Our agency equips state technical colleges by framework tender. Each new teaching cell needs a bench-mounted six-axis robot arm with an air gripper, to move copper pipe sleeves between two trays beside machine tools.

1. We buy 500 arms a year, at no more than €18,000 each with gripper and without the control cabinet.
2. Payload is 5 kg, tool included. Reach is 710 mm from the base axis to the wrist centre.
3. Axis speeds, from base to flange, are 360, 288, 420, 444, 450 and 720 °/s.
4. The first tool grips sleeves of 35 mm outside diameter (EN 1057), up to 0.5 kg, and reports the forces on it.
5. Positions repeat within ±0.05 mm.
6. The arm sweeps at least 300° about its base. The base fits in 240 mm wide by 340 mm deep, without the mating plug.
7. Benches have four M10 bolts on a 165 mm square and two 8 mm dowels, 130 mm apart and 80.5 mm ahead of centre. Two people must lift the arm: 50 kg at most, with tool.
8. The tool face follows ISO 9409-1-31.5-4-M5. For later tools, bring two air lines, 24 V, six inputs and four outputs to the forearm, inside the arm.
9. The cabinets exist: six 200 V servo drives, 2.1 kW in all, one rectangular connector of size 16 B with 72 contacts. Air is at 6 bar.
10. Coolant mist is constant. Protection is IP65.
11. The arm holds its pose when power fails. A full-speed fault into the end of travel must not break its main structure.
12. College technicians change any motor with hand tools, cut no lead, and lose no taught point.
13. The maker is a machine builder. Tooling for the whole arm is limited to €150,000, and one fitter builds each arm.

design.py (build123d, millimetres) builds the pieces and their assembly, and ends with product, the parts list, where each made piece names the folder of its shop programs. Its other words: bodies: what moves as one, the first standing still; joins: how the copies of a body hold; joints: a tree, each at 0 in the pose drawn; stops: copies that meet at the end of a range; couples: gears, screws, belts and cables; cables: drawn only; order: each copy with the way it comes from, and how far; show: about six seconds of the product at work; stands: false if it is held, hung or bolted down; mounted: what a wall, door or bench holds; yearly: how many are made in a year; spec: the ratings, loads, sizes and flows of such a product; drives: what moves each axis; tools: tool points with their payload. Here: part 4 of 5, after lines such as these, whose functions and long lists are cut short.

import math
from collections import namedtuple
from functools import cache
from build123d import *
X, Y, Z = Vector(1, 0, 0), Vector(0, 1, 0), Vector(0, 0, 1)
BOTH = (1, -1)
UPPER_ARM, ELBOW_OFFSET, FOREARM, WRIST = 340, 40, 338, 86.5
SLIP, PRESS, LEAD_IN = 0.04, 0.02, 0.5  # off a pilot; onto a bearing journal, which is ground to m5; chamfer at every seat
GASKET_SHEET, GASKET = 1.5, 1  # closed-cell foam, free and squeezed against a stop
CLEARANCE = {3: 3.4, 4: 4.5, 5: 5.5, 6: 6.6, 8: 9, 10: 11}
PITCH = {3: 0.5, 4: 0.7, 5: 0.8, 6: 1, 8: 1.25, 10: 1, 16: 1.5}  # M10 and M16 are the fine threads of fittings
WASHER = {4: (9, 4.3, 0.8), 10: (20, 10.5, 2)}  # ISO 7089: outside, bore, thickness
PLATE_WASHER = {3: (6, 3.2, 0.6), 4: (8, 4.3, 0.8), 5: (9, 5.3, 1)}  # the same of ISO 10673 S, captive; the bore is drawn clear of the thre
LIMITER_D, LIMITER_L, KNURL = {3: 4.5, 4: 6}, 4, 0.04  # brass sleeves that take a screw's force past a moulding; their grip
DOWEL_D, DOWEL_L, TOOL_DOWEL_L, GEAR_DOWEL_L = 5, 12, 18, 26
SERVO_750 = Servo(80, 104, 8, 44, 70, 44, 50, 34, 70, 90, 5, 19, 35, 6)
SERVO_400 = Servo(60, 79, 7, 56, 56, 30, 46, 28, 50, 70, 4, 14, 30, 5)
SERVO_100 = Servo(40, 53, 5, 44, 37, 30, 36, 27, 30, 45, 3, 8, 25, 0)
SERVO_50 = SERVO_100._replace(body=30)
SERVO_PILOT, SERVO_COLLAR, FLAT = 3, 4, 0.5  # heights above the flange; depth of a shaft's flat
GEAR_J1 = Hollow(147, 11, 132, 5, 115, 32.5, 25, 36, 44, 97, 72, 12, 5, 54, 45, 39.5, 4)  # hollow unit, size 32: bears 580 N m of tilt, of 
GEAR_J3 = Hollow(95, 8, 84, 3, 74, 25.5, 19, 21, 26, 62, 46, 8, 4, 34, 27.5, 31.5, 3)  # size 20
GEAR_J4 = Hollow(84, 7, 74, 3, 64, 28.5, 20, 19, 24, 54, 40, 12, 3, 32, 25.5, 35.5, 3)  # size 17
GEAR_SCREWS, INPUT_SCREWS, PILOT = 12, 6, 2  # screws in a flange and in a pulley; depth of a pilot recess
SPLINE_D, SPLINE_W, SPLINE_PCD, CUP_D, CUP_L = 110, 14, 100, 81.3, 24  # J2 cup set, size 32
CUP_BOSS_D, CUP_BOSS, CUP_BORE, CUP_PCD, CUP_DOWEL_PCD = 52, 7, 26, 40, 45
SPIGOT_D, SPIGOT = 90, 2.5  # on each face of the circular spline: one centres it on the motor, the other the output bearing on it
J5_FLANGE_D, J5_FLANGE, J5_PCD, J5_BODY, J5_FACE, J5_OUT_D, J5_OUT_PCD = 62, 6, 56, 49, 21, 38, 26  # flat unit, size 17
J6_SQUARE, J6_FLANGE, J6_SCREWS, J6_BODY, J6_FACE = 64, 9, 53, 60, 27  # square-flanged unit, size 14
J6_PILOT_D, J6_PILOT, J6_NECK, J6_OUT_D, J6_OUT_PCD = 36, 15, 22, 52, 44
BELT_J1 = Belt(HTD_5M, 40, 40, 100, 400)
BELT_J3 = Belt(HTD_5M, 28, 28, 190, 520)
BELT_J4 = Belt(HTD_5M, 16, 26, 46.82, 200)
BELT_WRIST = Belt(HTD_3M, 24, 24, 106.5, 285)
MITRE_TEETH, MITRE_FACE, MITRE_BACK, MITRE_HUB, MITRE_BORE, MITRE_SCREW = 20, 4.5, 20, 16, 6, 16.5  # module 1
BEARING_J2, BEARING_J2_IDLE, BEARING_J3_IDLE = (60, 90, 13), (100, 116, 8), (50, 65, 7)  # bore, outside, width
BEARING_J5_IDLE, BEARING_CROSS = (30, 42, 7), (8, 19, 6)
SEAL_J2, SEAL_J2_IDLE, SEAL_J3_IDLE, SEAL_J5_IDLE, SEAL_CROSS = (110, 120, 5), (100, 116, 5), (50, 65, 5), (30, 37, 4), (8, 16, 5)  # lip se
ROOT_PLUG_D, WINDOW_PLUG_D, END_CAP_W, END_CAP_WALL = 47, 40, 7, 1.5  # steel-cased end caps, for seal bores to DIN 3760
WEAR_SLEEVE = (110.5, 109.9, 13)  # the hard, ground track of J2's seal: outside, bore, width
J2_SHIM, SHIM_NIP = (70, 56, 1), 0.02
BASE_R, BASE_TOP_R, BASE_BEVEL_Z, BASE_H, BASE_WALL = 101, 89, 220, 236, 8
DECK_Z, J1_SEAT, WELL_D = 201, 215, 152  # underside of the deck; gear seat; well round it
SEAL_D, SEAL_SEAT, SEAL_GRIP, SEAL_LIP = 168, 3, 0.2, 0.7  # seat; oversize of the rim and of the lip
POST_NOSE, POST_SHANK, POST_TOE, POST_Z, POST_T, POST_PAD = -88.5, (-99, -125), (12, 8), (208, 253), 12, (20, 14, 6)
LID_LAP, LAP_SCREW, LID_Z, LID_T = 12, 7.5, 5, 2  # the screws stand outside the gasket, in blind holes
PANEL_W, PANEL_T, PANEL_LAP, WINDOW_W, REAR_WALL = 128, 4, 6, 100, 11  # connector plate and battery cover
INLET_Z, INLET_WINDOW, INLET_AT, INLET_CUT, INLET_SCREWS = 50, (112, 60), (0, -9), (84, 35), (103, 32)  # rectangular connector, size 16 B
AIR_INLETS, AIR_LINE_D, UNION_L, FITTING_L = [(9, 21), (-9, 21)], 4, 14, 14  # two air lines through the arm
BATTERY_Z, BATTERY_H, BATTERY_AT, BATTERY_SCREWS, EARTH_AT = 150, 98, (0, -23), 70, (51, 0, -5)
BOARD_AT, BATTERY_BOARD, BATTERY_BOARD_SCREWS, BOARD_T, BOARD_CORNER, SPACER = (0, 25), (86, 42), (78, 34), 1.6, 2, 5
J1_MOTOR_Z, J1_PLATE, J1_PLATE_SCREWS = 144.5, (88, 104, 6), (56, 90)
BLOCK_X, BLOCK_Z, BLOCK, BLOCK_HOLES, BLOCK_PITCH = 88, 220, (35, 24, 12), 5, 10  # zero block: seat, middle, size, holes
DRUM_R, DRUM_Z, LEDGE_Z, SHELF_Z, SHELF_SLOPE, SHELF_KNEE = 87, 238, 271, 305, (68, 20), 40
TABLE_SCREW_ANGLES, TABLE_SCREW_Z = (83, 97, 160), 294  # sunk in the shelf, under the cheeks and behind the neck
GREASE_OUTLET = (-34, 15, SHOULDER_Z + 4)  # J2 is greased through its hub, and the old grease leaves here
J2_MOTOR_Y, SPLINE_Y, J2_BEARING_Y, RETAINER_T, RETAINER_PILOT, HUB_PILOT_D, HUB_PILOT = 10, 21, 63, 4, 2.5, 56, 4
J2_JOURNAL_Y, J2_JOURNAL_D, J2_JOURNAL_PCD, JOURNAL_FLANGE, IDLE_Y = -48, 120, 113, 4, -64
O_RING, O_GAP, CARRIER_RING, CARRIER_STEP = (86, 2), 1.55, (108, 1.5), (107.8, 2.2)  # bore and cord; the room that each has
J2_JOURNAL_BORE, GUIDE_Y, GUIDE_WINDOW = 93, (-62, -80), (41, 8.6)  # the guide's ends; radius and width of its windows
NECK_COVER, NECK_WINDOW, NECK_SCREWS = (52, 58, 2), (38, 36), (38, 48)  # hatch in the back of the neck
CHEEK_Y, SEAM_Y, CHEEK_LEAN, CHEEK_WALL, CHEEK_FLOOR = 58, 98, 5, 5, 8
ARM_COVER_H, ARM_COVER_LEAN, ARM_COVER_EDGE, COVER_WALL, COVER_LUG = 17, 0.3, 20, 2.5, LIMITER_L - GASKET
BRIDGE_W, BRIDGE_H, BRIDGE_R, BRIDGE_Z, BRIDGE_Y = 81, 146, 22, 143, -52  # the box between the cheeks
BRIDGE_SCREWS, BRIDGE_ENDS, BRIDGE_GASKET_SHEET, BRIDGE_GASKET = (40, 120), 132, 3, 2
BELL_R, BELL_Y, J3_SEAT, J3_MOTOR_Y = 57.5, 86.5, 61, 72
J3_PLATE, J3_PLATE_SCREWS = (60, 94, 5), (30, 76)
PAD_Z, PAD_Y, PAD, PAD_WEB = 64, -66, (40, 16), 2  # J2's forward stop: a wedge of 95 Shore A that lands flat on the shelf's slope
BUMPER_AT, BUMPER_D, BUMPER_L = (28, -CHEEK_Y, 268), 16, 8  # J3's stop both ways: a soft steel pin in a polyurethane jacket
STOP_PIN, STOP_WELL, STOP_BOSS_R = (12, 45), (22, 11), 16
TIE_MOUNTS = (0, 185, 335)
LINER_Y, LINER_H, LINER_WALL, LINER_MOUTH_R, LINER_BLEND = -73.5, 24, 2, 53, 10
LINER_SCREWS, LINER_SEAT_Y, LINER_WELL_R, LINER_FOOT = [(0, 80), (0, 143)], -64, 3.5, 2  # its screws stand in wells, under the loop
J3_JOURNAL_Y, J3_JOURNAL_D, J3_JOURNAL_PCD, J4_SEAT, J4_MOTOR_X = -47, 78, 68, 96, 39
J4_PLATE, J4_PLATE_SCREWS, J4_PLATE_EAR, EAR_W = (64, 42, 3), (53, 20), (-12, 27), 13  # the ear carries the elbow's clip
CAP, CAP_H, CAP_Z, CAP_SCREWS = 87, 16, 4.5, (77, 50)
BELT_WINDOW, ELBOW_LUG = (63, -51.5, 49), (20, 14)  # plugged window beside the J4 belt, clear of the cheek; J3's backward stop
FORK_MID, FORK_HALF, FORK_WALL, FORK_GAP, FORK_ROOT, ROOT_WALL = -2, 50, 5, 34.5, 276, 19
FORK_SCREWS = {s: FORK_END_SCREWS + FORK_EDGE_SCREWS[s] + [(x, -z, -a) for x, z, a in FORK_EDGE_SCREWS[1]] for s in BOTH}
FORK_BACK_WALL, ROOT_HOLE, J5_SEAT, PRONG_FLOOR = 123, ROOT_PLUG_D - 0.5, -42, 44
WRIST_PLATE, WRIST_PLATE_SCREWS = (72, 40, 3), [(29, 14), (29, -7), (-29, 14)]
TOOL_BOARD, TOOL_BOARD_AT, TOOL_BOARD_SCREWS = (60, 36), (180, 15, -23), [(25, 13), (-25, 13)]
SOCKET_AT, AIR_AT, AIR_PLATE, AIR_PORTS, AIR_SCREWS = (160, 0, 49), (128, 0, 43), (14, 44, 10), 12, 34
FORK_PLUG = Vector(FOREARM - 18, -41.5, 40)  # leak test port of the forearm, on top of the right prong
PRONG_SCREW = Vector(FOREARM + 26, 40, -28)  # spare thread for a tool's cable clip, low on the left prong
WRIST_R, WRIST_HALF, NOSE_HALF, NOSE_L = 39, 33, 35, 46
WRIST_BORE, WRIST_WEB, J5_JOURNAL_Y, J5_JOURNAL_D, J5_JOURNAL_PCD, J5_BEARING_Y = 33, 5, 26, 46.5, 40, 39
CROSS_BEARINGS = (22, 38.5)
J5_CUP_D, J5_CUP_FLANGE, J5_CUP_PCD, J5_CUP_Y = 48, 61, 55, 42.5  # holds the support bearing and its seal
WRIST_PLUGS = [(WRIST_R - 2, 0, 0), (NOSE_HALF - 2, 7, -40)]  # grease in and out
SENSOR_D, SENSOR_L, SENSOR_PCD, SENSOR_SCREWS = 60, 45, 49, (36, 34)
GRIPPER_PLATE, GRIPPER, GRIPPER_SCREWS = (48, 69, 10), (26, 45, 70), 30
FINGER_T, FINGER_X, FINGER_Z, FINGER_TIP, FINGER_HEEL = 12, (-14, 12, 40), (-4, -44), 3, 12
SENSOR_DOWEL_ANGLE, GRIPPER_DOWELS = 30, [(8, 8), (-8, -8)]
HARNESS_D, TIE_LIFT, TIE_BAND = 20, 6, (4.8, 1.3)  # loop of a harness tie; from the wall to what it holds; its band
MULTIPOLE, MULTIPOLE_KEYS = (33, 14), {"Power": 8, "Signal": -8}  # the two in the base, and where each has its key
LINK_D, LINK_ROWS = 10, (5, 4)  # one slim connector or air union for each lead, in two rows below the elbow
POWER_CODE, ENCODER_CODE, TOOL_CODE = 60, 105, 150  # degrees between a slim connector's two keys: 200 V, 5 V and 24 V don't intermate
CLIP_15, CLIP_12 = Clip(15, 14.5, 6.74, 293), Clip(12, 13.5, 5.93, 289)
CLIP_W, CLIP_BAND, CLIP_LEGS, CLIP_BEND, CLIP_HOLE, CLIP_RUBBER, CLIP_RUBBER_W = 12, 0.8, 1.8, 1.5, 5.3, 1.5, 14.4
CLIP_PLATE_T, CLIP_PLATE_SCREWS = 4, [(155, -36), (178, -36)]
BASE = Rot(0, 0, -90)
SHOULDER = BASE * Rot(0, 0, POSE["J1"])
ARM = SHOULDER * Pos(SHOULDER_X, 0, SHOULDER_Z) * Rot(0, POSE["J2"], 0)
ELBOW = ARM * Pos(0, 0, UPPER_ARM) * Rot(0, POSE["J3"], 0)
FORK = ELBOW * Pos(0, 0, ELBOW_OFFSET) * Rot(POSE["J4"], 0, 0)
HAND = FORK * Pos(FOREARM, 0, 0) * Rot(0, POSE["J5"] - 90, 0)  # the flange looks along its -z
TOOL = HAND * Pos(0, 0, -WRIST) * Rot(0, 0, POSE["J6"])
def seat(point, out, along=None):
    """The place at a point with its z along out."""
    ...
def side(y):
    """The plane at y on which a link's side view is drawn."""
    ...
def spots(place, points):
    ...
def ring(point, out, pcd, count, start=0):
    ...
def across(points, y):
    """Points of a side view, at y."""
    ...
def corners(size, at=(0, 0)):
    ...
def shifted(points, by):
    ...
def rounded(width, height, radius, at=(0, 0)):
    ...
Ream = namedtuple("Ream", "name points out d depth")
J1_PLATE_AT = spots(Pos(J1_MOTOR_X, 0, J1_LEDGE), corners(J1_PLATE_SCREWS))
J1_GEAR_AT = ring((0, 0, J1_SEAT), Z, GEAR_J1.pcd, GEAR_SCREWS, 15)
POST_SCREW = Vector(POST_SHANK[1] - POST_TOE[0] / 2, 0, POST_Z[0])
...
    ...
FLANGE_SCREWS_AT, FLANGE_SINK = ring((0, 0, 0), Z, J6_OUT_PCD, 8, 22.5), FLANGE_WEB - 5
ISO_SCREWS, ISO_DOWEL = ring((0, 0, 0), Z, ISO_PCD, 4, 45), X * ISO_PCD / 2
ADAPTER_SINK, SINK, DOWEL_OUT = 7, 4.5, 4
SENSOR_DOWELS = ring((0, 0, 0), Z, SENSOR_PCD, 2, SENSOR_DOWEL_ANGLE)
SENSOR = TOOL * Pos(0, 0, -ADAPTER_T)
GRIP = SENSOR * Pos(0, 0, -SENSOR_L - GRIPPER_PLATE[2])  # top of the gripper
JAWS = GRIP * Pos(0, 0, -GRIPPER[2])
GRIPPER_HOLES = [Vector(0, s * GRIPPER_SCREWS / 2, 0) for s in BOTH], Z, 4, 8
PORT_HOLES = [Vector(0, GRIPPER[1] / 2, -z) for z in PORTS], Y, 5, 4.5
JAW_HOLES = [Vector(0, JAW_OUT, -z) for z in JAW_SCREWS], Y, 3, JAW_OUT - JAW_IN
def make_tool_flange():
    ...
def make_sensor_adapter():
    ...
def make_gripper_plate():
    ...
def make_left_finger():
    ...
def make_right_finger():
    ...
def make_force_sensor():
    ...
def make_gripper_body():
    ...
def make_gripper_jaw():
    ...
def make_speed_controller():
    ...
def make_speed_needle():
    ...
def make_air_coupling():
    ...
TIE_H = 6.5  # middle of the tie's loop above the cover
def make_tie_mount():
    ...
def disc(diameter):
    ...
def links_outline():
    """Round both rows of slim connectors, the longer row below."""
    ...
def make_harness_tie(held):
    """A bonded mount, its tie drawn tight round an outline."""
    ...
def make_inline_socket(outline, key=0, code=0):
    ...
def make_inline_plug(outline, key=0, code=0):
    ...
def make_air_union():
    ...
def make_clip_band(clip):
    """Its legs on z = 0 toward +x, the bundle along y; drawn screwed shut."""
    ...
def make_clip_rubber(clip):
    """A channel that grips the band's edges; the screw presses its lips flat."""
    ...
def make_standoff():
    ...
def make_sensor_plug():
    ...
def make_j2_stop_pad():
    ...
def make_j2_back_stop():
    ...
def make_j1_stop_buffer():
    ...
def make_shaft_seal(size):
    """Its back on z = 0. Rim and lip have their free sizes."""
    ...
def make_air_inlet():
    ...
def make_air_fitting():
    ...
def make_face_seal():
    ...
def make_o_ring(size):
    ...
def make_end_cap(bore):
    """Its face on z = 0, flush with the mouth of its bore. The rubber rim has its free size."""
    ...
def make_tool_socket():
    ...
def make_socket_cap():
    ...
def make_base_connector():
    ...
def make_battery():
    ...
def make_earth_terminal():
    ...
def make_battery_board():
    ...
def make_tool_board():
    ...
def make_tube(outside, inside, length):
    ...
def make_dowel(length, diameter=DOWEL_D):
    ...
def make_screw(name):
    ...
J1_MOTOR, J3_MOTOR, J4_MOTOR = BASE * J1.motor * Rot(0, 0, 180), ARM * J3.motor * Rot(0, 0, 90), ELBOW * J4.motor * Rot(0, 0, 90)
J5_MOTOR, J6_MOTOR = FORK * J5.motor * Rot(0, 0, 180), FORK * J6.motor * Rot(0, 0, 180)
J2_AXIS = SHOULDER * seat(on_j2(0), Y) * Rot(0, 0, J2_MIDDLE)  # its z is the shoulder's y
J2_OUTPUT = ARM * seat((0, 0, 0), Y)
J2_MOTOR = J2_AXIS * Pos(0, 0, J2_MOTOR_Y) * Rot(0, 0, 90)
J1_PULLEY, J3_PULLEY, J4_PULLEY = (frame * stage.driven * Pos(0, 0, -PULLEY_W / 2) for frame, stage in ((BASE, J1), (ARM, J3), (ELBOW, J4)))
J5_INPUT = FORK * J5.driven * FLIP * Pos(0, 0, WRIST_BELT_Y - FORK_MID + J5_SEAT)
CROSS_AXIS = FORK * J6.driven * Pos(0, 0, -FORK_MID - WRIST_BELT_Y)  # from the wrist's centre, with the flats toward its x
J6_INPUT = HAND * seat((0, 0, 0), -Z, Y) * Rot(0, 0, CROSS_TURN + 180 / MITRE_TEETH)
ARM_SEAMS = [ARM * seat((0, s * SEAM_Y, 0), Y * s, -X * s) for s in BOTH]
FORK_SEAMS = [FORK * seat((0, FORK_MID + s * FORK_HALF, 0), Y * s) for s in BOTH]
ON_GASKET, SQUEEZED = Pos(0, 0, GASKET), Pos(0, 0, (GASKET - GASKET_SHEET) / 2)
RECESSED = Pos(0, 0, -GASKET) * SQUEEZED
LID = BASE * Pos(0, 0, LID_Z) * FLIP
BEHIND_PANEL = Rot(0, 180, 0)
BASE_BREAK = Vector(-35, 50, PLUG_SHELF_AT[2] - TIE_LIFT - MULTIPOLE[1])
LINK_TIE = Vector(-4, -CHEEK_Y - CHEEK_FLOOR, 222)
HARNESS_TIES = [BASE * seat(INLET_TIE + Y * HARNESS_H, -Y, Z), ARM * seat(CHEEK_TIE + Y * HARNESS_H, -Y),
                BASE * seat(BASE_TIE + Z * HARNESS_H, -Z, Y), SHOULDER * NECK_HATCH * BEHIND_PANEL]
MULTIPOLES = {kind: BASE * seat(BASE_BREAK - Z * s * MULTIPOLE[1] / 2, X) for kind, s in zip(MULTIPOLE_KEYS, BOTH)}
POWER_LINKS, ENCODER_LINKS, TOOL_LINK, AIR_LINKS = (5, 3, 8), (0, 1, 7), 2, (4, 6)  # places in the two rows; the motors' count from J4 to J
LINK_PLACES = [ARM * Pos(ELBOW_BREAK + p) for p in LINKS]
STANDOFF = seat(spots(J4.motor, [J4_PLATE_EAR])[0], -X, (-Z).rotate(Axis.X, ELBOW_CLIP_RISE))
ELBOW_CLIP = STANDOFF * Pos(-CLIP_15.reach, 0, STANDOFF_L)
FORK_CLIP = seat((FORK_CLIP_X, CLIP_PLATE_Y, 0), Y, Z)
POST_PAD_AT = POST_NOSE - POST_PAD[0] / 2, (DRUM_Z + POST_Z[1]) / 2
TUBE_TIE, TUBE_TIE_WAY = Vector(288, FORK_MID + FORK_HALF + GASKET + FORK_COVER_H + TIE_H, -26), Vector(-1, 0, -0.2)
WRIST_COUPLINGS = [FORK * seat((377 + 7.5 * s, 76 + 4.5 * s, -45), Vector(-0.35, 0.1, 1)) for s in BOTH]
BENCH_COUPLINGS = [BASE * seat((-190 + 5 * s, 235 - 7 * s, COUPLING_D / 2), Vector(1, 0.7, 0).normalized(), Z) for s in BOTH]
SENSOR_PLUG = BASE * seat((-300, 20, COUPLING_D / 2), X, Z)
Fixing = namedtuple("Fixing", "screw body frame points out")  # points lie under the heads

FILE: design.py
def motor_screws(screw, body, place, servo):
    return Fixing(screw, body, place, ring(-Z * servo.flange, Z, servo.pcd, 4, 45), -Z)


def pulley_screws(body, place, gear):
    return Fixing(f"Screw M{gear.in_screw}x12", body, place, ring((0, 0, 0), Z, gear.in_pcd, INPUT_SCREWS), -Z)


def set_screw(body, place, radius, z=0):
    return Fixing("Set screw M3x5", body, place, [(radius + 5, 0, z)], X)


def cover_screws(screw, body, seam, places):
    return Fixing(screw, body, seam * ON_GASKET, [(p[0], p[1], COVER_LUG) for p in places], Z)


def clip_screw(screw, body, place, clip):
    return Fixing(screw, body, place, [(clip.reach, 0, CLIP_LEGS)], Z)


# Cap screws are of class 12.9. Those of the mouldings bear on brass limiters, at 1.2 N m (M4) and 0.5 N m (M3), and are locked by a dry nylon patch,
# because liquid locker cracks ABS. All others are set with thread locker, which also seals plugs and through threads. Gears, journals, the bearing cup,
# the air plate, the J2 motor and the shoulder screws' heads are bedded in flange sealant, and the gear rooms are greased. No paste is drawn
FIXINGS = {
    "lid": Fixing("Button screw M4x8", "base", LID, shifted(LID_SCREWS, Z * LID_T), Z),
    "connector plate": Fixing("Screw M4x10", "base", BASE * INLET, shifted(INLET_PLATE_SCREWS, Z * PANEL_T), Z),
    "connector": Fixing("Screw M4x8", "base", BASE * INLET, shifted(INLET_HOLES, Z * (PANEL_T + 4)), Z),
    "earth": Fixing("Button screw M4x6", "base", BASE * INLET, shifted([EARTH_AT], Z * 1.5), Z),
    "battery cover": Fixing("Screw M4x10", "base", BASE * BATTERY, shifted(BATTERY_COVER_SCREWS, Z * PANEL_T), Z),
    "battery": Fixing("Screw M3x6", "base", BASE * BATTERY, shifted(BATTERY_HOLES, -Z * 2), -Z),
    "battery board": Fixing("Screw M3x10", "base", BASE * BATTERY, shifted(BOARD_HOLES, -Z * (SPACER + BOARD_T)), -Z),
    "zero block": Fixing("Screw M3x16", "base", BASE * BLOCK_SEAT, shifted(BLOCK_SCREWS, Z * (BLOCK[2] - 3.5)), Z),
    "base plugs": Fixing("Button screw M5x6", "base", BASE, BASE_PLUGS, X),
    "J1 gear": Fixing("Screw M5x20", "base", BASE, shifted(J1_GEAR_AT, Z * GEAR_J1.flange), Z),
    "stop post": Fixing("Screw M5x16", "base", BASE, [POST_SCREW + Z * POST_TOE[1]], Z),
    "J1 motor": motor_screws("Screw M5x14", "base", J1_MOTOR, SERVO_750),
    "J1 plate": Fixing("Screw M5x16", "base", BASE, shifted(J1_PLATE_AT, -Z * (J1_PLATE[2] + PLATE_WASHER[5][2])), -Z),
    "J1 gear pulley": pulley_screws("J1 input", J1_PULLEY, GEAR_J1),
    "J1 motor pulley": set_screw("J1 rotor", BASE * J1.driver, key_top(SERVO_750)),
    "turntable": Fixing("Screw M5x16", "shoulder", SHOULDER, ring(Z * TABLE_TOP, Z, GEAR_J1.out_pcd, GEAR_J1.out_n), Z),
    "J1 sleeve": Fixing("Screw M3x10", "shoulder", SHOULDER, ring(Z * (TABLE_TOP + SLEEVE_FLANGE), Z, SLEEVE_J1_PCD, 2), Z),
    "shoulder": Fixing("Screw M6x55", "shoulder", SHOULDER, shifted(TABLE_SCREWS, Z * TABLE_SCREW_Z), Z),
    "J2 grease outlet": Fixing("Button screw M4x6", "shoulder", SHOULDER, [GREASE_OUTLET], -X),
    "J2 motor": motor_screws("Screw M5x16", "shoulder", J2_MOTOR, SERVO_750),
    "wave generator": Fixing("Screw M5x12", "J2 rotor", J2_MOTOR, [Z * (WAVE_END + 1.5)], Z),
    "J2 gear": Fixing("Screw M5x70", "shoulder", J2_AXIS, ring(Z * (RETAINER_Y + RETAINER_T), Z, SPLINE_PCD, GEAR_SCREWS), Z),
    "J2 journal": Fixing("Screw M3x10", "shoulder", SHOULDER, shifted(J2_JOURNAL_AT, -Y * JOURNAL_FLANGE), -Y),
    "flexspline": Fixing("Screw M8x16", "upper arm", J2_OUTPUT, ring(Z * (CUP_Y + CUP_L - CUP_BOSS), Z, CUP_PCD, 8), -Z),
    "hub": Fixing("Screw M8x25", "upper arm", J2_OUTPUT, ring(Z * (SEAM_Y - HUB_SINK + HUB_WASHER[2]), Z, CUP_PCD, 8), Z),
    "J2 grease inlet": Fixing("Button screw M5x6", "upper arm", J2_OUTPUT, [HUB_TOP + Z * HUB_Y], Z),
    "J3 pin plug": Fixing("Button screw M5x6", "upper arm", ARM, [J3_PIN_PLUG], -Y),
    "bridge": Fixing("Screw M6x25", "upper arm", ARM, across(BRIDGE_HOLES, 2 - CHEEK_Y - CHEEK_FLOOR), -Y),
    "stop pad": Fixing("Screw M3x8", "upper arm", ARM * pad_seat(), [Z * PAD_WEB], Z),
    "left arm cover": cover_screws("Screw M4x10", "upper arm", ARM_SEAMS[0], ARM_SCREWS),
    "right arm cover": cover_screws("Screw M4x10", "upper arm", ARM_SEAMS[1], ARM_SCREWS),
    "J3 gear": Fixing("Screw M3x16", "upper arm", ARM, shifted(J3_GEAR_AT, -Y * GEAR_J3.flange), -Y),
    "J3 motor": motor_screws("Screw M4x12", "upper arm", J3_MOTOR, SERVO_400),
    "J3 plate": Fixing("Screw M4x12", "upper arm", ARM, shifted(J3_PLATE_AT, Y * (J3_PLATE[2] + PLATE_WASHER[4][2])), Y),
    "J3 gear pulley": pulley_screws("J3 input", J3_PULLEY, GEAR_J3),
    "J3 motor pulley": set_screw("J3 rotor", ARM * J3.driver, key_top(SERVO_400)),
    "J3 output": Fixing("Screw M4x12", "elbow", ELBOW, shifted(J3_OUTPUT_AT, -Y * (J3_WEB + WASHER[4][2])), -Y),
    "J3 journal": Fixing("Screw M4x12", "elbow", ELBOW, shifted(J3_JOURNAL_AT, -Y * JOURNAL_FLANGE), -Y),
    "elbow cap": cover_screws("Screw M3x10", "elbow", ELBOW * CAP_FACE, corners(CAP_SCREWS)),
    "J4 gear": Fixing("Screw M3x12", "elbow", ELBOW, shifted(J4_GEAR_AT, X * GEAR_J4.flange), X),
    "J4 motor": motor_screws("Screw M3x8", "elbow", J4_MOTOR, SERVO_100),
    "J4 plate": Fixing("Screw M4x12", "elbow", ELBOW, shifted(J4_PLATE_AT, -X * (J4_PLATE[2] + PLATE_WASHER[4][2])), -X),
    "J4 gear pulley": pulley_screws("J4 input", J4_PULLEY, GEAR_J4),
    "J4 motor pulley": set_screw("J4 rotor", ELBOW * J4.driver, key_top(SERVO_100)),
    "J4 output": Fixing("Screw M3x12", "forearm", FORK, shifted(J4_OUTPUT_AT, X * (FORK_BACK_WALL - J4_FACE)), X),  # by a 300 long key, through the fork's root
    "J4 sleeve": Fixing("Screw M3x8", "forearm", FORK, ring(X * (FORK_BACK_WALL + SLEEVE_FLANGE), X, SLEEVE_J4_PCD, 2), X),
    "tool board": Fixing("Screw M3x8", "forearm", FORK * TOOL_BOARD_SEAT, shifted(TOOL_BOARD_SCREWS, Z * BOARD_T), Z),
    "air plate": Fixing("Screw M3x16", "forearm", FORK * Pos(AIR_AT), shifted(AIR_HOLES, Z * AIR_PLATE[2]), Z),
    "air plugs": Fixing("Button screw M5x6", "forearm", FORK * Pos(AIR_AT), shifted(AIR_OUTLETS, Z * AIR_PLATE[2]), Z),
    "forearm plug": Fixing("Button screw M4x6", "forearm", FORK, [FORK_PLUG], Z),
    "prong": Fixing("Button screw M4x6", "forearm", FORK, [PRONG_SCREW], X),
    "left forearm cover": cover_screws("Screw M3x10", "forearm", FORK_SEAMS[0], FORK_SCREWS[1]),
    "right forearm cover": cover_screws("Screw M3x10", "forearm", FORK_SEAMS[1], FORK_SCREWS[-1]),
    "J5 gear": Fixing("Screw M3x12", "forearm", FORK, shifted(J5_GEAR_AT, -Y * J5_FLANGE), -Y),
    "J5 bearing cup": Fixing("Screw M3x10", "forearm", FORK, shifted(J5_CUP_AT, Y * (J5_CUP_END - J5_CUP_Y)), Y),
    "J5 motor": motor_screws("Screw M3x8", "forearm", J5_MOTOR, SERVO_50),
    "J6 motor": motor_screws("Screw M3x8", "forearm", J6_MOTOR, SERVO_50),
    "J5 plate": Fixing("Screw M3x10", "forearm", FORK * J5.motor, shifted(WRIST_PLATE_HOLES, Z * (WRIST_PLATE[2] + PLATE_WASHER[3][2])), Z),
    "J6 plate": Fixing("Screw M3x10", "forearm", FORK * J6.motor, shifted(WRIST_PLATE_HOLES, Z * (WRIST_PLATE[2] + PLATE_WASHER[3][2])), Z),
    "J5 motor pulley": set_screw("J5 rotor", FORK * J5.driver, key_top(SERVO_50)),
    "J6 motor pulley": set_screw("J6 rotor", FORK * J6.driver, key_top(SERVO_50)),
    "J5 gear pulley": set_screw("J5 input", FORK * J5.driven, key_top(SERVO_50)),
    "cross pulley": set_screw("J6 cross shaft", FORK * J6.driven, key_top(SERVO_50)),
    "cross mitre": set_screw("J6 cross shaft", CROSS_AXIS, MITRE_BORE / 2 - FLAT, MITRE_SCREW),
    "input mitre": set_screw("J6 input", J6_INPUT, MITRE_BORE / 2 - FLAT, MITRE_SCREW),
    "J5 output": Fixing("Screw M3x10", "wrist", HAND, shifted(J5_OUTPUT_AT, Y * WRIST_WEB), Y),
    "J5 journal": Fixing("Screw M3x10", "wrist", HAND, shifted(J5_JOURNAL_AT, Y * JOURNAL_FLANGE), Y),
    "wrist plugs": Fixing("Button screw M4x6", "wrist", HAND, WRIST_PLUGS, X),
    "J6 gear": Fixing("Screw M4x16", "wrist", HAND, shifted(J6_GEAR_AT, -Z * J6_FLANGE), -Z),
    "flange": Fixing("Screw M3x10", "flange", TOOL, shifted(FLANGE_SCREWS_AT, Z * FLANGE_SINK), -Z),
    "adapter": Fixing("Screw M5x12", "flange", SENSOR, shifted(ISO_SCREWS, Z * ADAPTER_SINK), -Z),
    "sensor": Fixing("Screw M4x12", "flange", SENSOR, ring(-Z * 5, Z, SENSOR_PCD, 4), -Z),
    "gripper plate": Fixing("Screw M4x12", "flange", GRIP, shifted(corners(SENSOR_SCREWS), Z * SINK), -Z),
    "gripper": Fixing("Screw M4x12", "flange", GRIP, shifted(GRIPPER_HOLES[0], Z * (GRIPPER_PLATE[2] - SINK)), Z),
    "left finger": Fixing("Screw M3x12", "left jaw", JAWS, shifted(JAW_HOLES[0], Y * FINGER_T / 2), Y),
    "right finger": Fixing("Screw M3x12", "right jaw", JAWS * Rot(0, 0, 180), shifted(JAW_HOLES[0], Y * FINGER_T / 2), Y),
    "neck cover": Fixing("Button screw M3x8", "shoulder", SHOULDER * NECK_HATCH, shifted(corners(NECK_SCREWS), Z * NECK_COVER[2]), Z),
    "liner": Fixing("Screw M3x10", "upper arm", ARM, across(LINER_SCREWS, LINER_SEAT_Y - LIMITER_L), -Y),
    "cheek clip": clip_screw("Button screw M5x10", "upper arm", ARM * CHEEK_CLIP, CLIP_15),
    "standoff": Fixing("Button screw M5x10", "elbow", ELBOW * STANDOFF, [-Z * J4_PLATE[2]], -Z),
    "elbow clip": clip_screw("Button screw M5x10", "elbow", ELBOW * ELBOW_CLIP, CLIP_15),
    "clip plate": Fixing("Screw M3x10", "forearm", FORK, shifted(CLIP_PLATE_AT, -Y * CLIP_PLATE_T), -Y),
    "forearm clip": clip_screw("Button screw M5x6", "forearm", FORK * FORK_CLIP, CLIP_12),
}
MOULDINGS = {4: {"left arm cover": "Arm cover-1", "right arm cover": "Arm cover-2"},  # by size of screw: each fixing with limiters, and what it holds
             3: {"elbow cap": "Elbow cap-1", "left forearm cover": "Left forearm cover-1", "right forearm cover": "Right forearm cover-1",
                 "liner": "J2 loop liner-1"}}
SLOTTED = {3: ("J5 plate", "J6 plate"), 4: ("J3 plate", "J4 plate"), 5: ("J1 plate",)}  # by size of screw: each fixing whose washers bridge a slot


def screws(name):
    """Every copy of one size of screw, in the order of FIXINGS."""
    return [f.frame * seat(p, f.out) * make_screw(name) for f in FIXINGS.values() if f.screw == name for p in f.points]


def under_heads(piece, *keys):
    """A washer or limiter under each screw of some fixings."""
    return [FIXINGS[key].frame * seat(p, -FIXINGS[key].out) * piece for key in keys for p in FIXINGS[key].points]


if __name__ == "__main__":
    big_motors, wrist_motors = (J1_MOTOR, J2_MOTOR), (J5_MOTOR, J6_MOTOR)
    j2_journal = SHOULDER * seat(on_j2(J2_JOURNAL_Y), -Y)
    j2_idle, j3_idle = ARM * seat((0, IDLE_Y, 0), -Y), ARM * seat((0, IDLE_Y, UPPER_ARM), -Y)
    wrist_axis = HAND * seat((0, 0, 0), Y)
    inlet, battery, hub = BASE * INLET, BASE * BATTERY, J2_OUTPUT * Pos(0, 0, HUB_Y)
    arm_cover_piece, wrist_pulley = make_arm_cover(), make_pulley(BELT_WRIST, SERVO_50)
    mitre_gear, wrist_belt, dowel, tie_mount = make_mitre_gear(), make_belt(BELT_WRIST), make_dowel(DOWEL_L), make_tie_mount()
    multipole, link, bumper, wide_clips = rounded(*MULTIPOLE, 2), disc(LINK_D), ARM * seat(BUMPER_AT, Y), (ARM * CHEEK_CLIP, ELBOW * ELBOW_CLIP)
    assembly = Compound(children=[
        BASE * make_base(),  # Base-1
        LID * RECESSED * make_lid_gasket(),  # Lid gasket-1
        LID * make_base_lid(),  # Base lid-1
        inlet * RECESSED * make_connector_gasket(),  # Connector gasket-1
        inlet * make_connector_plate(),  # Connector plate-1
        inlet * Pos(*INLET_AT, PANEL_T) * make_base_connector(),  # Base connector-1
        *[inlet * Pos(*p, PANEL_T) * make_air_inlet() for p in AIR_INLETS],  # Air inlet
        inlet * Pos(EARTH_AT) * make_tube(8, 4.3, 0.5),  # Toothed washer-1
        inlet * Pos(EARTH_AT) * Pos(0, 0, 0.5) * Rot(0, 0, 180) * make_earth_terminal(),  # Earth terminal-1
        battery * RECESSED * make_battery_gasket(),  # Battery gasket-1
        battery * make_battery_cover(),  # Battery cover-1
        battery * Pos(*BATTERY_AT) * BEHIND_PANEL * make_battery(),  # Encoder battery-1
        *[battery * Pos(*p, -SPACER) * make_tube(6, 3.2, SPACER) for p in BOARD_HOLES],  # Board spacer
        battery * Pos(*BOARD_AT, -SPACER) * BEHIND_PANEL * make_battery_board(),  # Battery board-1
        BASE * BLOCK_SEAT * make_zero_block(),  # Zero block-1
        BASE * Pos(0, 0, BASE_H - SEAL_SEAT) * make_face_seal(),  # J1 seal-1
        BASE * seat((0, POST_T / 2, POST_Z[0]), -Y) * make_j1_stop_post(),  # J1 stop post-1
        *[BASE * seat(*across([POST_PAD_AT], s * POST_T / 2), Y * s) * make_j1_stop_buffer() for s in BOTH],  # J1 stop buffer
        *[place * make_servo_stator(SERVO_750) for place in big_motors],  # Servo 750 stator
        *[place * make_servo_brake(SERVO_750) for place in big_motors],  # Servo 750 brake
        *[place * make_servo_encoder(SERVO_750) for place in big_motors],  # Servo 750 encoder
        *[place * make_servo_rotor(SERVO_750) for place in (BASE * J1.rotor, J2_MOTOR)],  # Servo 750 rotor
        BASE * J1.motor * make_j1_motor_plate(),  # J1 motor plate-1
        BASE * J1.driver * make_pulley(BELT_J1, SERVO_750),  # J1 motor pulley-1
        BASE * J1.belt * make_belt(BELT_J1),  # J1 belt-1
        J1_PULLEY * make_j1_gear_pulley(),  # J1 gear pulley-1
        BASE * Pos(0, 0, J1_SEAT) * make_hollow_gear_housing(GEAR_J1),  # J1 reducer housing-1
        BASE * J1.driven * Pos(0, 0, input_reach(GEAR_J1)) * make_hollow_gear_input(GEAR_J1),  # J1 reducer input-1
        SHOULDER * Pos(0, 0, J1_SEAT) * make_hollow_gear_output(GEAR_J1),  # J1 reducer output-1
        SHOULDER * Pos(0, 0, DRUM_Z) * make_turntable(),  # Turntable-1

        SHOULDER * seat(Z * (TABLE_TOP + SLEEVE_FLANGE), -Z) * make_j1_sleeve(),  # J1 sleeve-1
        SHOULDER * Pos(*TABLE_DOWEL, TABLE_TOP - DOWEL_L / 2) * dowel,  # Dowel-1
        SHOULDER * make_shoulder(),  # Shoulder-1
        SHOULDER * back_stop_seat() * make_j2_back_stop(),  # J2 back stop-1
        SHOULDER * NECK_HATCH * RECESSED * make_neck_gasket(),  # Neck gasket-1
        SHOULDER * NECK_HATCH * make_neck_cover(),  # Neck cover-1
        J2_AXIS * Pos(*SPLINE_DOWEL, SPLINE_Y - (GEAR_DOWEL_L - SPLINE_W) / 2) * make_dowel(GEAR_DOWEL_L),  # Gear dowel-1
        J2_MOTOR * make_wave_generator(),  # J2 wave generator-1
        J2_MOTOR * Pos(0, 0, WAVE_END) * make_tube(25, 5.3, 1.5),  # Shaft end washer-1
        J2_AXIS * Pos(0, 0, SPLINE_Y) * make_circular_spline(),  # J2 circular spline-1
        J2_OUTPUT * Pos(0, 0, SPLINE_Y) * make_flexspline(),  # J2 flexspline-1
        J2_AXIS * Pos(0, 0, CUP_Y + SPIGOT + O_GAP / 2) * make_o_ring(O_RING),  # O-ring-1
        J2_AXIS * Pos(0, 0, CUP_Y + CARRIER_STEP[1] / 2) * make_o_ring(CARRIER_RING),  # Carrier O-ring-1
        J2_AXIS * Pos(0, 0, CUP_Y) * make_bearing_carrier(),  # Bearing carrier-1
        J2_AXIS * Pos(0, 0, CHEEK_Y - LEAD_IN) * make_tube(*WEAR_SLEEVE),  # J2 wear sleeve-1
        J2_AXIS * Pos(0, 0, J2_BEARING_Y) * make_bearing_ring(BEARING_J2, True),  # J2 roller bearing outer ring-1
        J2_AXIS * Pos(0, 0, J2_BEARING_Y) * make_bearing_ring(BEARING_J2, False),  # J2 roller bearing inner ring-1
        J2_AXIS * Pos(0, 0, RETAINER_Y - RETAINER_PILOT) * make_bearing_retainer(),  # Bearing retainer-1
        J2_OUTPUT * Pos(0, 0, HUB_Y) * make_j2_hub(),  # J2 hub-1
        J2_OUTPUT * Pos(0, 0, RETAINER_Y) * make_tube(*J2_SHIM),  # J2 shim-1
        j2_journal * make_j2_journal(),  # J2 journal-1
        J2_MOTOR * Pos(0, 0, GUIDE_Y[0] - J2_MOTOR_Y) * FLIP * make_j2_cable_guide(),  # J2 cable guide-1
        j2_idle * Pos(0, 0, -LEAD_IN) * FLIP * make_shaft_seal(SEAL_J2_IDLE),  # J2 support seal-1
        j2_idle * make_bearing_ring(BEARING_J2_IDLE, True),  # J2 support bearing outer ring-1
        j2_idle * make_bearing_ring(BEARING_J2_IDLE, False),  # J2 support bearing inner ring-1
        ARM * make_upper_arm(),  # Upper arm-1
        J2_OUTPUT * Pos(0, 0, CHEEK_Y + LEAD_IN) * make_shaft_seal(SEAL_J2),  # J2 seal-1
        *under_heads(make_tube(*HUB_WASHER), "hub"),  # Hub washer
        ARM * side(BRIDGE_Y + (BRIDGE_GASKET_SHEET - BRIDGE_GASKET) / 2).location * make_bridge_gasket(),  # Bridge gasket-1
        *[hub * seat(p - cut.out * HUB_DOWEL, cut.out) * dowel for cut in J2_HUB_CUTS if isinstance(cut, Ream) for p in cut.points],  # Dowel
        ARM * make_support_cheek(),  # Support cheek-1
        ARM * pad_seat() * make_j2_stop_pad(),  # J2 stop pad-1
        bumper * Pos(0, 0, BUMPER_L - STOP_PIN[1]) * make_dowel(STOP_PIN[1], STOP_PIN[0]),  # J3 stop pin-1
        bumper * FLIP * make_tube(STOP_WELL[0] + SEAL_GRIP, STOP_PIN[0], STOP_WELL[1]),  # J3 stop collar-1
        bumper * make_tube(BUMPER_D, STOP_PIN[0] - SEAL_GRIP, BUMPER_L),  # J3 bumper-1
        ARM * side(LINER_Y).location * make_j2_loop_liner(),  # J2 loop liner-1
        *[seam * SQUEEZED * make_arm_gasket() for seam in ARM_SEAMS],  # Arm gasket
        *[seam * ON_GASKET * arm_cover_piece for seam in ARM_SEAMS],  # Arm cover
        *[seam * Pos(0, z, GASKET + ARM_COVER_H) * tie_mount for seam in ARM_SEAMS for z in TIE_MOUNTS],  # Tie mount
        FORK * seat(TUBE_TIE - Y * TIE_H, Y, TUBE_TIE_WAY.cross(Y)) * tie_mount,  # Tie mount-7
        *[place * make_harness_tie(disc(HARNESS_D)) for place in HARNESS_TIES],  # Harness tie
        BASE * seat(BASE_BREAK + Z * (TIE_LIFT + MULTIPOLE[1]), -Z, Y) * make_harness_tie(rounded(MULTIPOLE[0], 2 * MULTIPOLE[1], 2)),  # Base plug tie-1
        MULTIPOLES["Power"] * make_inline_socket(multipole, MULTIPOLE_KEYS["Power"]),  # Power socket-1
        MULTIPOLES["Power"] * make_inline_plug(multipole, MULTIPOLE_KEYS["Power"]),  # Power plug-1
        MULTIPOLES["Signal"] * make_inline_socket(multipole, MULTIPOLE_KEYS["Signal"]),  # Signal socket-1
        MULTIPOLES["Signal"] * make_inline_plug(multipole, MULTIPOLE_KEYS["Signal"]),  # Signal plug-1
        ARM * seat(LINK_TIE, -Y) * make_harness_tie(links_outline()),  # Elbow plug tie-1
        *[LINK_PLACES[k] * make_inline_socket(link, code=POWER_CODE) for k in POWER_LINKS],  # Lead socket
        *[LINK_PLACES[k] * make_inline_plug(link, code=POWER_CODE) for k in POWER_LINKS],  # Lead plug
        *[LINK_PLACES[k] * make_inline_socket(link, code=ENCODER_CODE) for k in ENCODER_LINKS],  # Encoder lead socket
        *[LINK_PLACES[k] * make_inline_plug(link, code=ENCODER_CODE) for k in ENCODER_LINKS],  # Encoder lead plug
        LINK_PLACES[TOOL_LINK] * make_inline_socket(link, code=TOOL_CODE),  # Tool lead socket-1
        LINK_PLACES[TOOL_LINK] * make_inline_plug(link, code=TOOL_CODE),  # Tool lead plug-1
        *[LINK_PLACES[k] * make_air_union() for k in AIR_LINKS],  # Air union
        *[place * make_clip_band(CLIP_15) for place in wide_clips],  # Clip 15 band
        *[place * make_clip_rubber(CLIP_15) for place in wide_clips],  # Clip 15 rubber
        ELBOW * STANDOFF * make_standoff(),  # Clip standoff-1
        FORK * side(CLIP_PLATE_Y).location * make_clip_plate(),  # Clip plate-1
        FORK * FORK_CLIP * make_clip_band(CLIP_12),  # Clip 12 band-1
        FORK * FORK_CLIP * make_clip_rubber(CLIP_12),  # Clip 12 rubber-1
        J3_MOTOR * make_servo_stator(SERVO_400),  # Servo 400 stator-1
        J3_MOTOR * make_servo_brake(SERVO_400),  # Servo 400 brake-1
        J3_MOTOR * make_servo_encoder(SERVO_400),  # Servo 400 encoder-1
        ARM * J3.rotor * make_servo_rotor(SERVO_400),  # Servo 400 rotor-1
        ARM * J3.motor * make_j3_motor_plate(),  # J3 motor plate-1
        ARM * J3.driver * make_pulley(BELT_J3, SERVO_400),  # J3 motor pulley-1
        ARM * J3.belt * make_belt(BELT_J3),  # J3 belt-1
        J3_PULLEY * make_j3_gear_pulley(),  # J3 gear pulley-1
        ARM * seat((0, J3_SEAT, UPPER_ARM), -Y) * make_hollow_gear_housing(GEAR_J3),  # J3 reducer housing-1
        ARM * J3.driven * Pos(0, 0, input_reach(GEAR_J3)) * make_hollow_gear_input(GEAR_J3),  # J3 reducer input-1
        ELBOW * seat((0, J3_SEAT, 0), -Y) * make_hollow_gear_output(GEAR_J3, dowelled=True),  # J3 reducer output-1
        ELBOW * make_elbow_housing(),  # Elbow housing-1
        *under_heads(make_tube(*WASHER[4]), "J3 output"),  # J3 washer
        ELBOW * seat(BELT_WINDOW, -Y) * make_end_cap(WINDOW_PLUG_D),  # Window plug-1
        ELBOW * seat((0, J3_JOURNAL_Y, 0), -Y) * make_j3_journal(),  # J3 journal-1
        j3_idle * Pos(0, 0, -LEAD_IN) * FLIP * make_shaft_seal(SEAL_J3_IDLE),  # J3 support seal-1
        j3_idle * make_bearing_ring(BEARING_J3_IDLE, True),  # J3 support bearing outer ring-1
        j3_idle * make_bearing_ring(BEARING_J3_IDLE, False),  # J3 support bearing inner ring-1
        ELBOW * CAP_FACE * SQUEEZED * make_cap_gasket(),  # Cap gasket-1
        ELBOW * CAP_FACE * ON_GASKET * make_elbow_cap(),  # Elbow cap-1
        J4_MOTOR * make_servo_stator(SERVO_100),  # Servo 100 stator-1
        J4_MOTOR * make_servo_brake(SERVO_100),  # Servo 100 brake-1
        J4_MOTOR * make_servo_encoder(SERVO_100),  # Servo 100 encoder-1
        ELBOW * J4.rotor * make_servo_rotor(SERVO_100),  # Servo 100 rotor-1
        ELBOW * J4.motor * make_j4_motor_plate(),  # J4 motor plate-1
        ELBOW * J4.driver * make_pulley(BELT_J4, SERVO_100),  # J4 motor pulley-1
        ELBOW * J4.belt * make_belt(BELT_J4),  # J4 belt-1
        J4_PULLEY * make_j4_gear_pulley(),  # J4 gear pulley-1
        ELBOW * seat(on_j4(J4_SEAT), X) * make_hollow_gear_housing(GEAR_J4),  # J4 reducer housing-1
        ELBOW * J4.driven * Pos(0, 0, input_reach(GEAR_J4)) * make_hollow_gear_input(GEAR_J4),  # J4 reducer input-1
        FORK * seat(X * J4_SEAT, X) * make_hollow_gear_output(GEAR_J4),  # J4 reducer output-1
        FORK * make_forearm(),  # Forearm-1
        FORK * seat(X * (FORK_BACK_WALL + SLEEVE_FLANGE), -X) * make_j4_sleeve(),  # J4 sleeve-1
        FORK * seat(X * FORK_ROOT, X) * make_end_cap(ROOT_PLUG_D),  # Root plug-1
        FORK * TOOL_BOARD_SEAT * make_tool_board(),  # Tool board-1
        FORK * Pos(SOCKET_AT) * make_tool_socket(),  # Tool socket-1
        FORK * Pos(SOCKET_AT) * make_socket_cap(),  # Socket cap-1
        FORK * Pos(AIR_AT) * make_air_plate(),  # Air plate-1
        *[FORK * seat(p, -Z) * make_air_fitting() for p in spots(Pos(AIR_AT), AIR_OUTLETS)],  # Air fitting
        FORK_SEAMS[0] * SQUEEZED * make_left_forearm_gasket(),  # Left forearm gasket-1
        FORK_SEAMS[0] * ON_GASKET * make_left_forearm_cover(),  # Left forearm cover-1
        FORK_SEAMS[1] * SQUEEZED * make_right_forearm_gasket(),  # Right forearm gasket-1
        FORK_SEAMS[1] * ON_GASKET * make_right_forearm_cover(),  # Right forearm cover-1
        *[place * make_servo_stator(SERVO_50) for place in wrist_motors],  # Servo 50 stator
        *[place * make_servo_brake(SERVO_50) for place in wrist_motors],  # Servo 50 brake
        *[place * make_servo_encoder(SERVO_50) for place in wrist_motors],  # Servo 50 encoder
        *[FORK * stage.rotor * make_servo_rotor(SERVO_50) for stage in (J5, J6)],  # Servo 50 rotor
        *[FORK * stage.motor * make_wrist_motor_plate() for stage in (J5, J6)],  # Wrist motor plate
        *[FORK * stage.driver * wrist_pulley for stage in (J5, J6)],  # Wrist pulley
        *[FORK * stage.driven * make_pulley(BELT_WRIST, SERVO_50, flanged=False) for stage in (J5, J6)],  # Plain wrist pulley
        *[FORK * stage.belt * wrist_belt for stage in (J5, J6)],  # Wrist belt
        FORK * seat((FOREARM, J5_SEAT, 0), Y) * make_j5_gear_housing(),  # J5 reducer housing-1
        J5_INPUT * make_wrist_gear_input([(SERVO_50.shaft, 18.5)]),  # J5 reducer input-1
        wrist_axis * Pos(0, 0, J5_SEAT) * make_wrist_gear_output(J5_OUT_D, J5_FACE, J5_OUTPUT_HOLES),  # J5 reducer output-1
        HAND * make_wrist_housing(),  # Wrist housing-1
        wrist_axis * Pos(0, 0, CROSS_BEARINGS[0]) * make_j5_journal(),  # J5 journal-1
        FORK * seat((FOREARM, FORK_GAP, 0), Y) * make_j5_bearing_cup(),  # J5 bearing cup-1
        FORK * seat((FOREARM, FORK_GAP + SEAL_J5_IDLE[2], 0), -Y) * make_shaft_seal(SEAL_J5_IDLE),  # J5 support seal-1
        wrist_axis * Pos(0, 0, J5_BEARING_Y) * make_bearing_ring(BEARING_J5_IDLE, True),  # J5 support bearing outer ring-1
        wrist_axis * Pos(0, 0, J5_BEARING_Y) * make_bearing_ring(BEARING_J5_IDLE, False),  # J5 support bearing inner ring-1
        *[wrist_axis * Pos(0, 0, y) * make_bearing_ring(BEARING_CROSS, True) for y in CROSS_BEARINGS],  # Shaft bearing outer ring
        *[wrist_axis * Pos(0, 0, y) * make_bearing_ring(BEARING_CROSS, False) for y in CROSS_BEARINGS],  # Shaft bearing inner ring
        wrist_axis * Pos(0, 0, CROSS_BEARINGS[0] + BEARING_CROSS[2]) * make_bearing_spacer(),  # Bearing spacer-1
        wrist_axis * Pos(0, 0, CROSS_BEARINGS[1] - 1) * FLIP * make_shaft_seal(SEAL_CROSS),  # Cross shaft seal-1
        CROSS_AXIS * Pos(0, 0, SHAFT_TIP) * make_cross_shaft(),  # Cross shaft-1
        *[place * mitre_gear for place in (CROSS_AXIS, J6_INPUT)],  # Mitre gear
        HAND * seat(-Z * NOSE_L, -Z) * make_j6_gear_housing(),  # J6 reducer housing-1
        J6_INPUT * Pos(0, 0, NOSE_L) * make_wrist_gear_input([(10, NOSE_L - MITRE_BACK), (MITRE_BORE, NOSE_L - SHAFT_TIP)]),  # J6 reducer input-1
        TOOL * seat(Z * (WRIST - NOSE_L), -Z) * make_wrist_gear_output(J6_OUT_D, J6_FACE, J6_OUTPUT_HOLES),  # J6 reducer output-1
        TOOL * make_tool_flange(),  # Tool flange-1
        SENSOR * Pos(ISO_DOWEL) * make_dowel(TOOL_DOWEL_L),  # Tool dowel-1
        *[GRIP * Pos(*p, -DOWEL_OUT) * make_dowel(TOOL_DOWEL_L) for p in GRIPPER_DOWELS],  # Tool dowel
        *[SENSOR * Pos(p - Z * DOWEL_OUT) * dowel for p in SENSOR_DOWELS],  # Dowel
        *[ELBOW * seat(p - Y * DOWEL_L / 2, Y) * dowel for p in J3_DOWELS_AT],  # Dowel
        J2_AXIS * Pos(*SPLINE_DOWEL, RETAINER_Y + RETAINER_T - DOWEL_L) * dowel,  # Dowel-10
        SENSOR * make_sensor_adapter(),  # Sensor adapter-1
        SENSOR * make_force_sensor(),  # Force sensor-1
        GRIP * make_gripper_plate(),  # Gripper plate-1
        GRIP * make_gripper_body(),  # Gripper body-1
        *[JAWS * Rot(0, 0, turn) * make_gripper_jaw() for turn in (0, 180)],  # Gripper jaw
        JAWS * make_left_finger(),  # Left finger-1
        JAWS * make_right_finger(),  # Right finger-1
        *[GRIP * seat(p, Y) * make_speed_controller() for p in PORT_HOLES[0]],  # Speed controller
        *[GRIP * seat(p, Y) * make_speed_needle() for p in PORT_HOLES[0]],  # Speed controller needle
        *[place * make_air_coupling() for place in WRIST_COUPLINGS + BENCH_COUPLINGS],  # Air coupling
        SENSOR_PLUG * make_sensor_plug(),  # Sensor plug-1
        *under_heads(make_tube(LIMITER_D[3], CLEARANCE[3], LIMITER_L), *MOULDINGS[3]),  # Limiter M3
        *under_heads(make_tube(LIMITER_D[4], CLEARANCE[4], LIMITER_L), *MOULDINGS[4]),  # Limiter M4
        *under_heads(make_tube(*PLATE_WASHER[3]), *SLOTTED[3]),  # Plate washer M3
        *under_heads(make_tube(*PLATE_WASHER[4]), *SLOTTED[4]),  # Plate washer M4
        *under_heads(make_tube(*PLATE_WASHER[5]), *SLOTTED[5]),  # Plate washer M5
        *screws("Screw M3x6"),  # Screw M3x6
        *screws("Screw M3x8"),  # Screw M3x8
        *screws("Screw M3x10"),  # Screw M3x10
        *screws("Screw M3x12"),  # Screw M3x12
        *screws("Screw M3x16"),  # Screw M3x16
        *screws("Screw M4x8"),  # Screw M4x8
        *screws("Screw M4x10"),  # Screw M4x10
        *screws("Screw M4x12"),  # Screw M4x12
        *screws("Screw M4x16"),  # Screw M4x16
        *screws("Screw M5x12"),  # Screw M5x12
        *screws("Screw M5x14"),  # Screw M5x14
        *screws("Screw M5x16"),  # Screw M5x16
        *screws("Screw M5x20"),  # Screw M5x20
        *screws("Screw M5x70"),  # Screw M5x70
        *screws("Screw M6x25"),  # Screw M6x25
        *screws("Screw M6x55"),  # Screw M6x55
        *screws("Screw M8x16"),  # Screw M8x16
        *screws("Screw M8x25"),  # Screw M8x25
        *screws("Button screw M3x8"),  # Button screw M3x8
        *screws("Button screw M4x6"),  # Button screw M4x6
        *screws("Button screw M4x8"),  # Button screw M4x8
        *screws("Button screw M5x6"),  # Button screw M5x6
        *screws("Button screw M5x10"),  # Button screw M5x10
        *screws("Set screw M3x5"),  # Set screw M3x5
    ])


# ================================================================ product
WHITE_PAINT, WHITE_PLASTIC = "#f3f3f0 paint", "#f3f3f0 plastic"
STANDARD = {"Screw": "ISO4762", "Button screw": "ISO7380", "Set screw": "ISO4026"}


def at(frame, point=(0, 0, 0)):
    return [round(v, 4) for v in (frame * Pos(*point)).position]


def way(frame, direction=Z):
    return [round(v, 6) for v in ((frame * Pos(*direction)).position - frame.position).normalized()]


def copies(name, count):
    return [f"{name}-{k + 1}" for k in range(count)]


def fixing(key):
    """The names of one fixing's screws."""
    before = 0
    for other, f in FIXINGS.items():
        if other == key:
            return copies(f.screw, before + len(f.points))[before:]
        before += len(f.points) * (f.screw == FIXINGS[key].screw)


def tapped(points, out, d, depth, male=False, pitch=None):
    return [{"male": male, "d": d, "pitch": pitch or PITCH[d], "from": list(Vector(p)), "to": list(Vector(p) - out * depth)} for p in points]


def made(material, finish, *names):
    return {name: {"folder": name.lower().replace(" ", "_"), "material": material, "finish": finish} for name in names}


def bought(title, material, finish, grams, threads=None):
    return {"bought": title, "material": material, "finish": finish, "grams": grams, **({"threads": threads} if threads else {})}


def servo_pieces(watts, servo, torque, grams):
    title = f"AC servo motor 200 V {watts} W, {torque} N m, flange {servo.frame}, with 24 V spring brake and absolute encoder"
    end = tapped([Z * servo.shaft_l], Z, 5, 12) if servo.key else None
    return {f"Servo {watts} stator": bought(title, "steel", "black paint", 0.5 * grams),
            f"Servo {watts} rotor": bought(title, "steel", "bright steel", 0.22 * grams, end),
            f"Servo {watts} brake": bought(title, "steel", "dark grey paint", 0.24 * grams),
            f"Servo {watts} encoder": bought(title, "PBT-GF30", "#8c1d18 plastic", 0.04 * grams)}


def reducer_pieces(joint, title, grams, output, pulley=None):
    title = f"strain wave reducer, {title}, with crossed roller output bearing and lip seals"
    return {f"{joint} reducer housing": bought(title, "alloy steel", "bright steel", grams[0]),
            f"{joint} reducer output": bought(title, "bearing steel", "bright steel", grams[1], tapped(*output)),
            f"{joint} reducer input": bought(title, "alloy steel", "bright steel", grams[2], pulley and tapped(*pulley))}


def bearing_pieces(name, title, grams):
    return {f"{name} {which} ring": bought(title, "bearing steel", "ground steel", share * grams) for which, share in (("outer", 0.75), ("inner", 0.25))}


def connector_pieces(name, title, grams):
    return {f"{name} {half}": bought(f"in-line connector, latching and keyed, {title}", "PBT-GF30", "black plastic", grams) for half in ("socket", "plug")}


def clip_pieces(clip, band_grams, rubber_grams):
    title = f"P-clip {clip.d} mm, band {CLIP_W} wide, rubber-lined steel, M5"
    return {f"Clip {clip.d} band": bought(title, "steel", "zinc steel", band_grams), f"Clip {clip.d} rubber": bought(title, "rubber", "black rubber", rubber_grams)}


def belt_piece(belt, grams):
    return bought(f"timing belt HTD {belt.length}-{belt.tooth.pitch}M-{belt.tooth.width}", "rubber", "black rubber", grams)


def pulley_piece(belt, servo, grams, kind="flanged"):
    root = tip_radius(belt.tooth, belt.driver) - belt.tooth.depth
    title = f"timing pulley HTD {belt.tooth.pitch}M, {belt.driver} teeth, {kind}, bore {servo.shaft}"
    return bought(title, "aluminium 6061", "aluminium", grams, tapped([X * root], X, 3, root - key_top(servo) - FLAT))


CUP_SET = ("strain wave reducer, cup component set 32, 100 to 1, 137 N m, ordered with keyed bore 19, two 90 h6 spigots and a radial dowel slot, "
           "and a boss for eight M8 and two dowels")
AIR_GRIPPER = "pneumatic gripper cylinder, double-acting, bore 20, stroke 10, parallel jaws on rack and pinion, two switches"
SPEED_CONTROLLER = "elbow speed controller M5, push-in 6"
PIECES = {
    # The castings are heat treated to T6 before machining
    **made("aluminium A356", WHITE_PAINT, "Base", "Shoulder", "Upper arm", "Support cheek", "Elbow housing", "Forearm"),
    **made("aluminium 6061-T6", WHITE_PAINT, "Wrist housing"),
    **made("ABS", WHITE_PLASTIC, "Arm cover", "Left forearm cover", "Right forearm cover", "Elbow cap"),
    **made("foam", "black foam", "Lid gasket", "Connector gasket", "Battery gasket", "Bridge gasket", "Arm gasket", "Cap gasket",
           "Left forearm gasket", "Right forearm gasket", "Neck gasket"),
    **made("aluminium 5052-H32", "aluminium", "Base lid"),
    **made("aluminium 5052-H32", WHITE_PAINT, "Neck cover"),
    **made("mild steel S235", "zinc steel", "Connector plate", "Battery cover", "J1 motor plate", "J3 motor plate", "J4 motor plate", "Wrist motor plate",
           "J1 stop post", "Clip plate"),
    **made("aluminium 6061-T6", "aluminium", "Turntable", "Bearing carrier", "J1 gear pulley", "J3 gear pulley", "J4 gear pulley", "Sensor adapter", "Gripper plate",
           "Air plate", "J5 bearing cup"),
    **made("aluminium 6061-T6", "gold", "Left finger", "Right finger"),
    **made("steel C45", "blackened steel", "J2 hub", "Bearing retainer", "Cross shaft", "Bearing spacer"),
    **made("steel C45", "nickel", "Zero block", "J2 journal", "J3 journal", "J5 journal"),
    **made("steel C45", "#8b7863 nickel", "Tool flange"),
    **made("acetal (POM)", "white plastic", "J1 sleeve", "J4 sleeve", "J2 loop liner"),
    **made("PA6", "white plastic", "J2 cable guide"),
    **made("TPU", "black rubber", "J2 stop pad"),
    **made("FR4", "green", "Battery board", "Tool board"),
    **servo_pieces(750, SERVO_750, 2.39, 2900), **servo_pieces(400, SERVO_400, 1.27, 1500),
    **servo_pieces(100, SERVO_100, 0.32, 650), **servo_pieces(50, SERVO_50, 0.16, 530),
    **reducer_pieces("J1", "hollow unit 32, 80 to 1, 118 N m", (3060, 900, 400), output_holes(GEAR_J1), input_holes(GEAR_J1)),
    **reducer_pieces("J3", "high-torque hollow unit 20, 80 to 1, 44 N m, ordered with two radial slots for 5 mm dowels", (938, 276, 120), output_holes(GEAR_J3), input_holes(GEAR_J3)),
    **reducer_pieces("J4", "hollow unit 17, 50 to 1, 16 N m", (680, 200, 120), output_holes(GEAR_J4), input_holes(GEAR_J4)),
    **reducer_pieces("J5", "flat unit 17 with input shaft, 80 to 1, 15 N m", (270, 100, 70), J5_OUTPUT_HOLES),

    **reducer_pieces("J6", "square unit 14 with input shaft, 50 to 1, 7 N m, ordered with a 6 wide notch in its flange", (330, 190, 60), J6_OUTPUT_HOLES),
    "J2 circular spline": bought(CUP_SET, "cast iron", "grey steel", 445),
    "J2 flexspline": bought(CUP_SET, "alloy steel", "bright steel", 178),
    "J2 wave generator": bought(CUP_SET, "bearing steel", "bright steel", 267),
    **bearing_pieces("J2 roller bearing", "crossed roller bearing 60 x 90 x 13, sealed, 24.3 kN", 300),
    **bearing_pieces("J2 support bearing", "thin section bearing 100 x 116 x 8, sealed, 9.4 kN", 130),
    **bearing_pieces("J3 support bearing", "thin section bearing 50 x 65 x 7, sealed, 6.1 kN", 52),
    **bearing_pieces("J5 support bearing", "ball bearing 6806-2RS, 30 x 42 x 7", 26),
    **bearing_pieces("Shaft bearing", "ball bearing 698-2RS, 8 x 19 x 6", 7),
    "J1 belt": belt_piece(BELT_J1, 13), "J3 belt": belt_piece(BELT_J3, 18), "J4 belt": belt_piece(BELT_J4, 7), "Wrist belt": belt_piece(BELT_WRIST, 4),
    "J1 motor pulley": pulley_piece(BELT_J1, SERVO_750, 58), "J3 motor pulley": pulley_piece(BELT_J3, SERVO_400, 45),
    "J4 motor pulley": pulley_piece(BELT_J4, SERVO_100, 14), "Wrist pulley": pulley_piece(BELT_WRIST, SERVO_50, 9),
    "Plain wrist pulley": pulley_piece(BELT_WRIST, SERVO_50, 7, "without flanges"),
    "Mitre gear": bought("mitre gear module 1, 20 teeth, hardened, bore 6", "steel", "blackened steel", 17,
                         tapped([(MITRE_HUB / 2, 0, MITRE_SCREW)], X, 3, (MITRE_HUB - MITRE_BORE) / 2)),
    "J1 seal": bought("axial lip seal 158 x 168 x 5, NBR", "rubber NBR", "black rubber", 14),
    **{name: bought("rotary shaft seal {} x {} x {}, slim series, NBR".format(*size), "rubber NBR", "black rubber", grams) for name, size, grams in (
        ("J2 seal", SEAL_J2, 16), ("J2 support seal", SEAL_J2_IDLE, 20), ("J3 support seal", SEAL_J3_IDLE, 10), ("J5 support seal", SEAL_J5_IDLE, 3),
        ("Cross shaft seal", SEAL_CROSS, 1.5))},
    "O-ring": {"bought": "ORING {}x{}".format(*O_RING)},
    "Carrier O-ring": {"bought": "ORING {}x{}".format(*CARRIER_RING)},
    "J1 stop buffer": bought("polyurethane pad 20 x 14 x 6, 95 Shore A", "TPU", "black rubber", 2),
    "J2 back stop": bought("polyurethane buffer 20 x 8, 95 Shore A, with M6 stud", "TPU", "black rubber", 6, tapped([(0, 0, 0)], Z, 6, 10, male=True)),
    "J3 bumper": bought("polyurethane sleeve 16 x 12 x 8, 95 Shore A", "TPU", "black rubber", 0.9),
    "J3 stop pin": {"bought": "ISO2338 {}x{}".format(*STOP_PIN)},  # unhardened
    "J3 stop collar": bought("silicone sponge tube 22 x 12, cut to 11", "foam", WHITE_PLASTIC, 1),
    "J2 wear sleeve": bought("shaft wear sleeve 110 x 13, hard stainless steel, plunge ground to Ra 0.4", "stainless steel", "ground steel", 11),
    "J2 shim": bought("shim ring 56 x 70 x 1, steel, DIN 988", "steel", "bright steel", 11),
    **{f"Limiter M{size}": bought(f"compression limiter for M{size}, {outside} x {CLEARANCE[size]} x {LIMITER_L}, knurled brass", "brass", "brass", grams)
       for (size, outside), grams in zip(LIMITER_D.items(), (0.23, 0.42))},
    **connector_pieces("Power", "30 contacts, 250 V 10 A", 12), **connector_pieces("Signal", "48 contacts, 50 V 2 A", 10),
    **connector_pieces("Lead", f"slim, keys {POWER_CODE} degrees apart, 6 contacts, 250 V 3 A", 1.5),
    **connector_pieces("Encoder lead", f"slim, keys {ENCODER_CODE} degrees apart, 8 contacts, 50 V 1 A", 1.5),
    **connector_pieces("Tool lead", f"slim, keys {TOOL_CODE} degrees apart, 12 contacts, 50 V 1 A", 1.5),
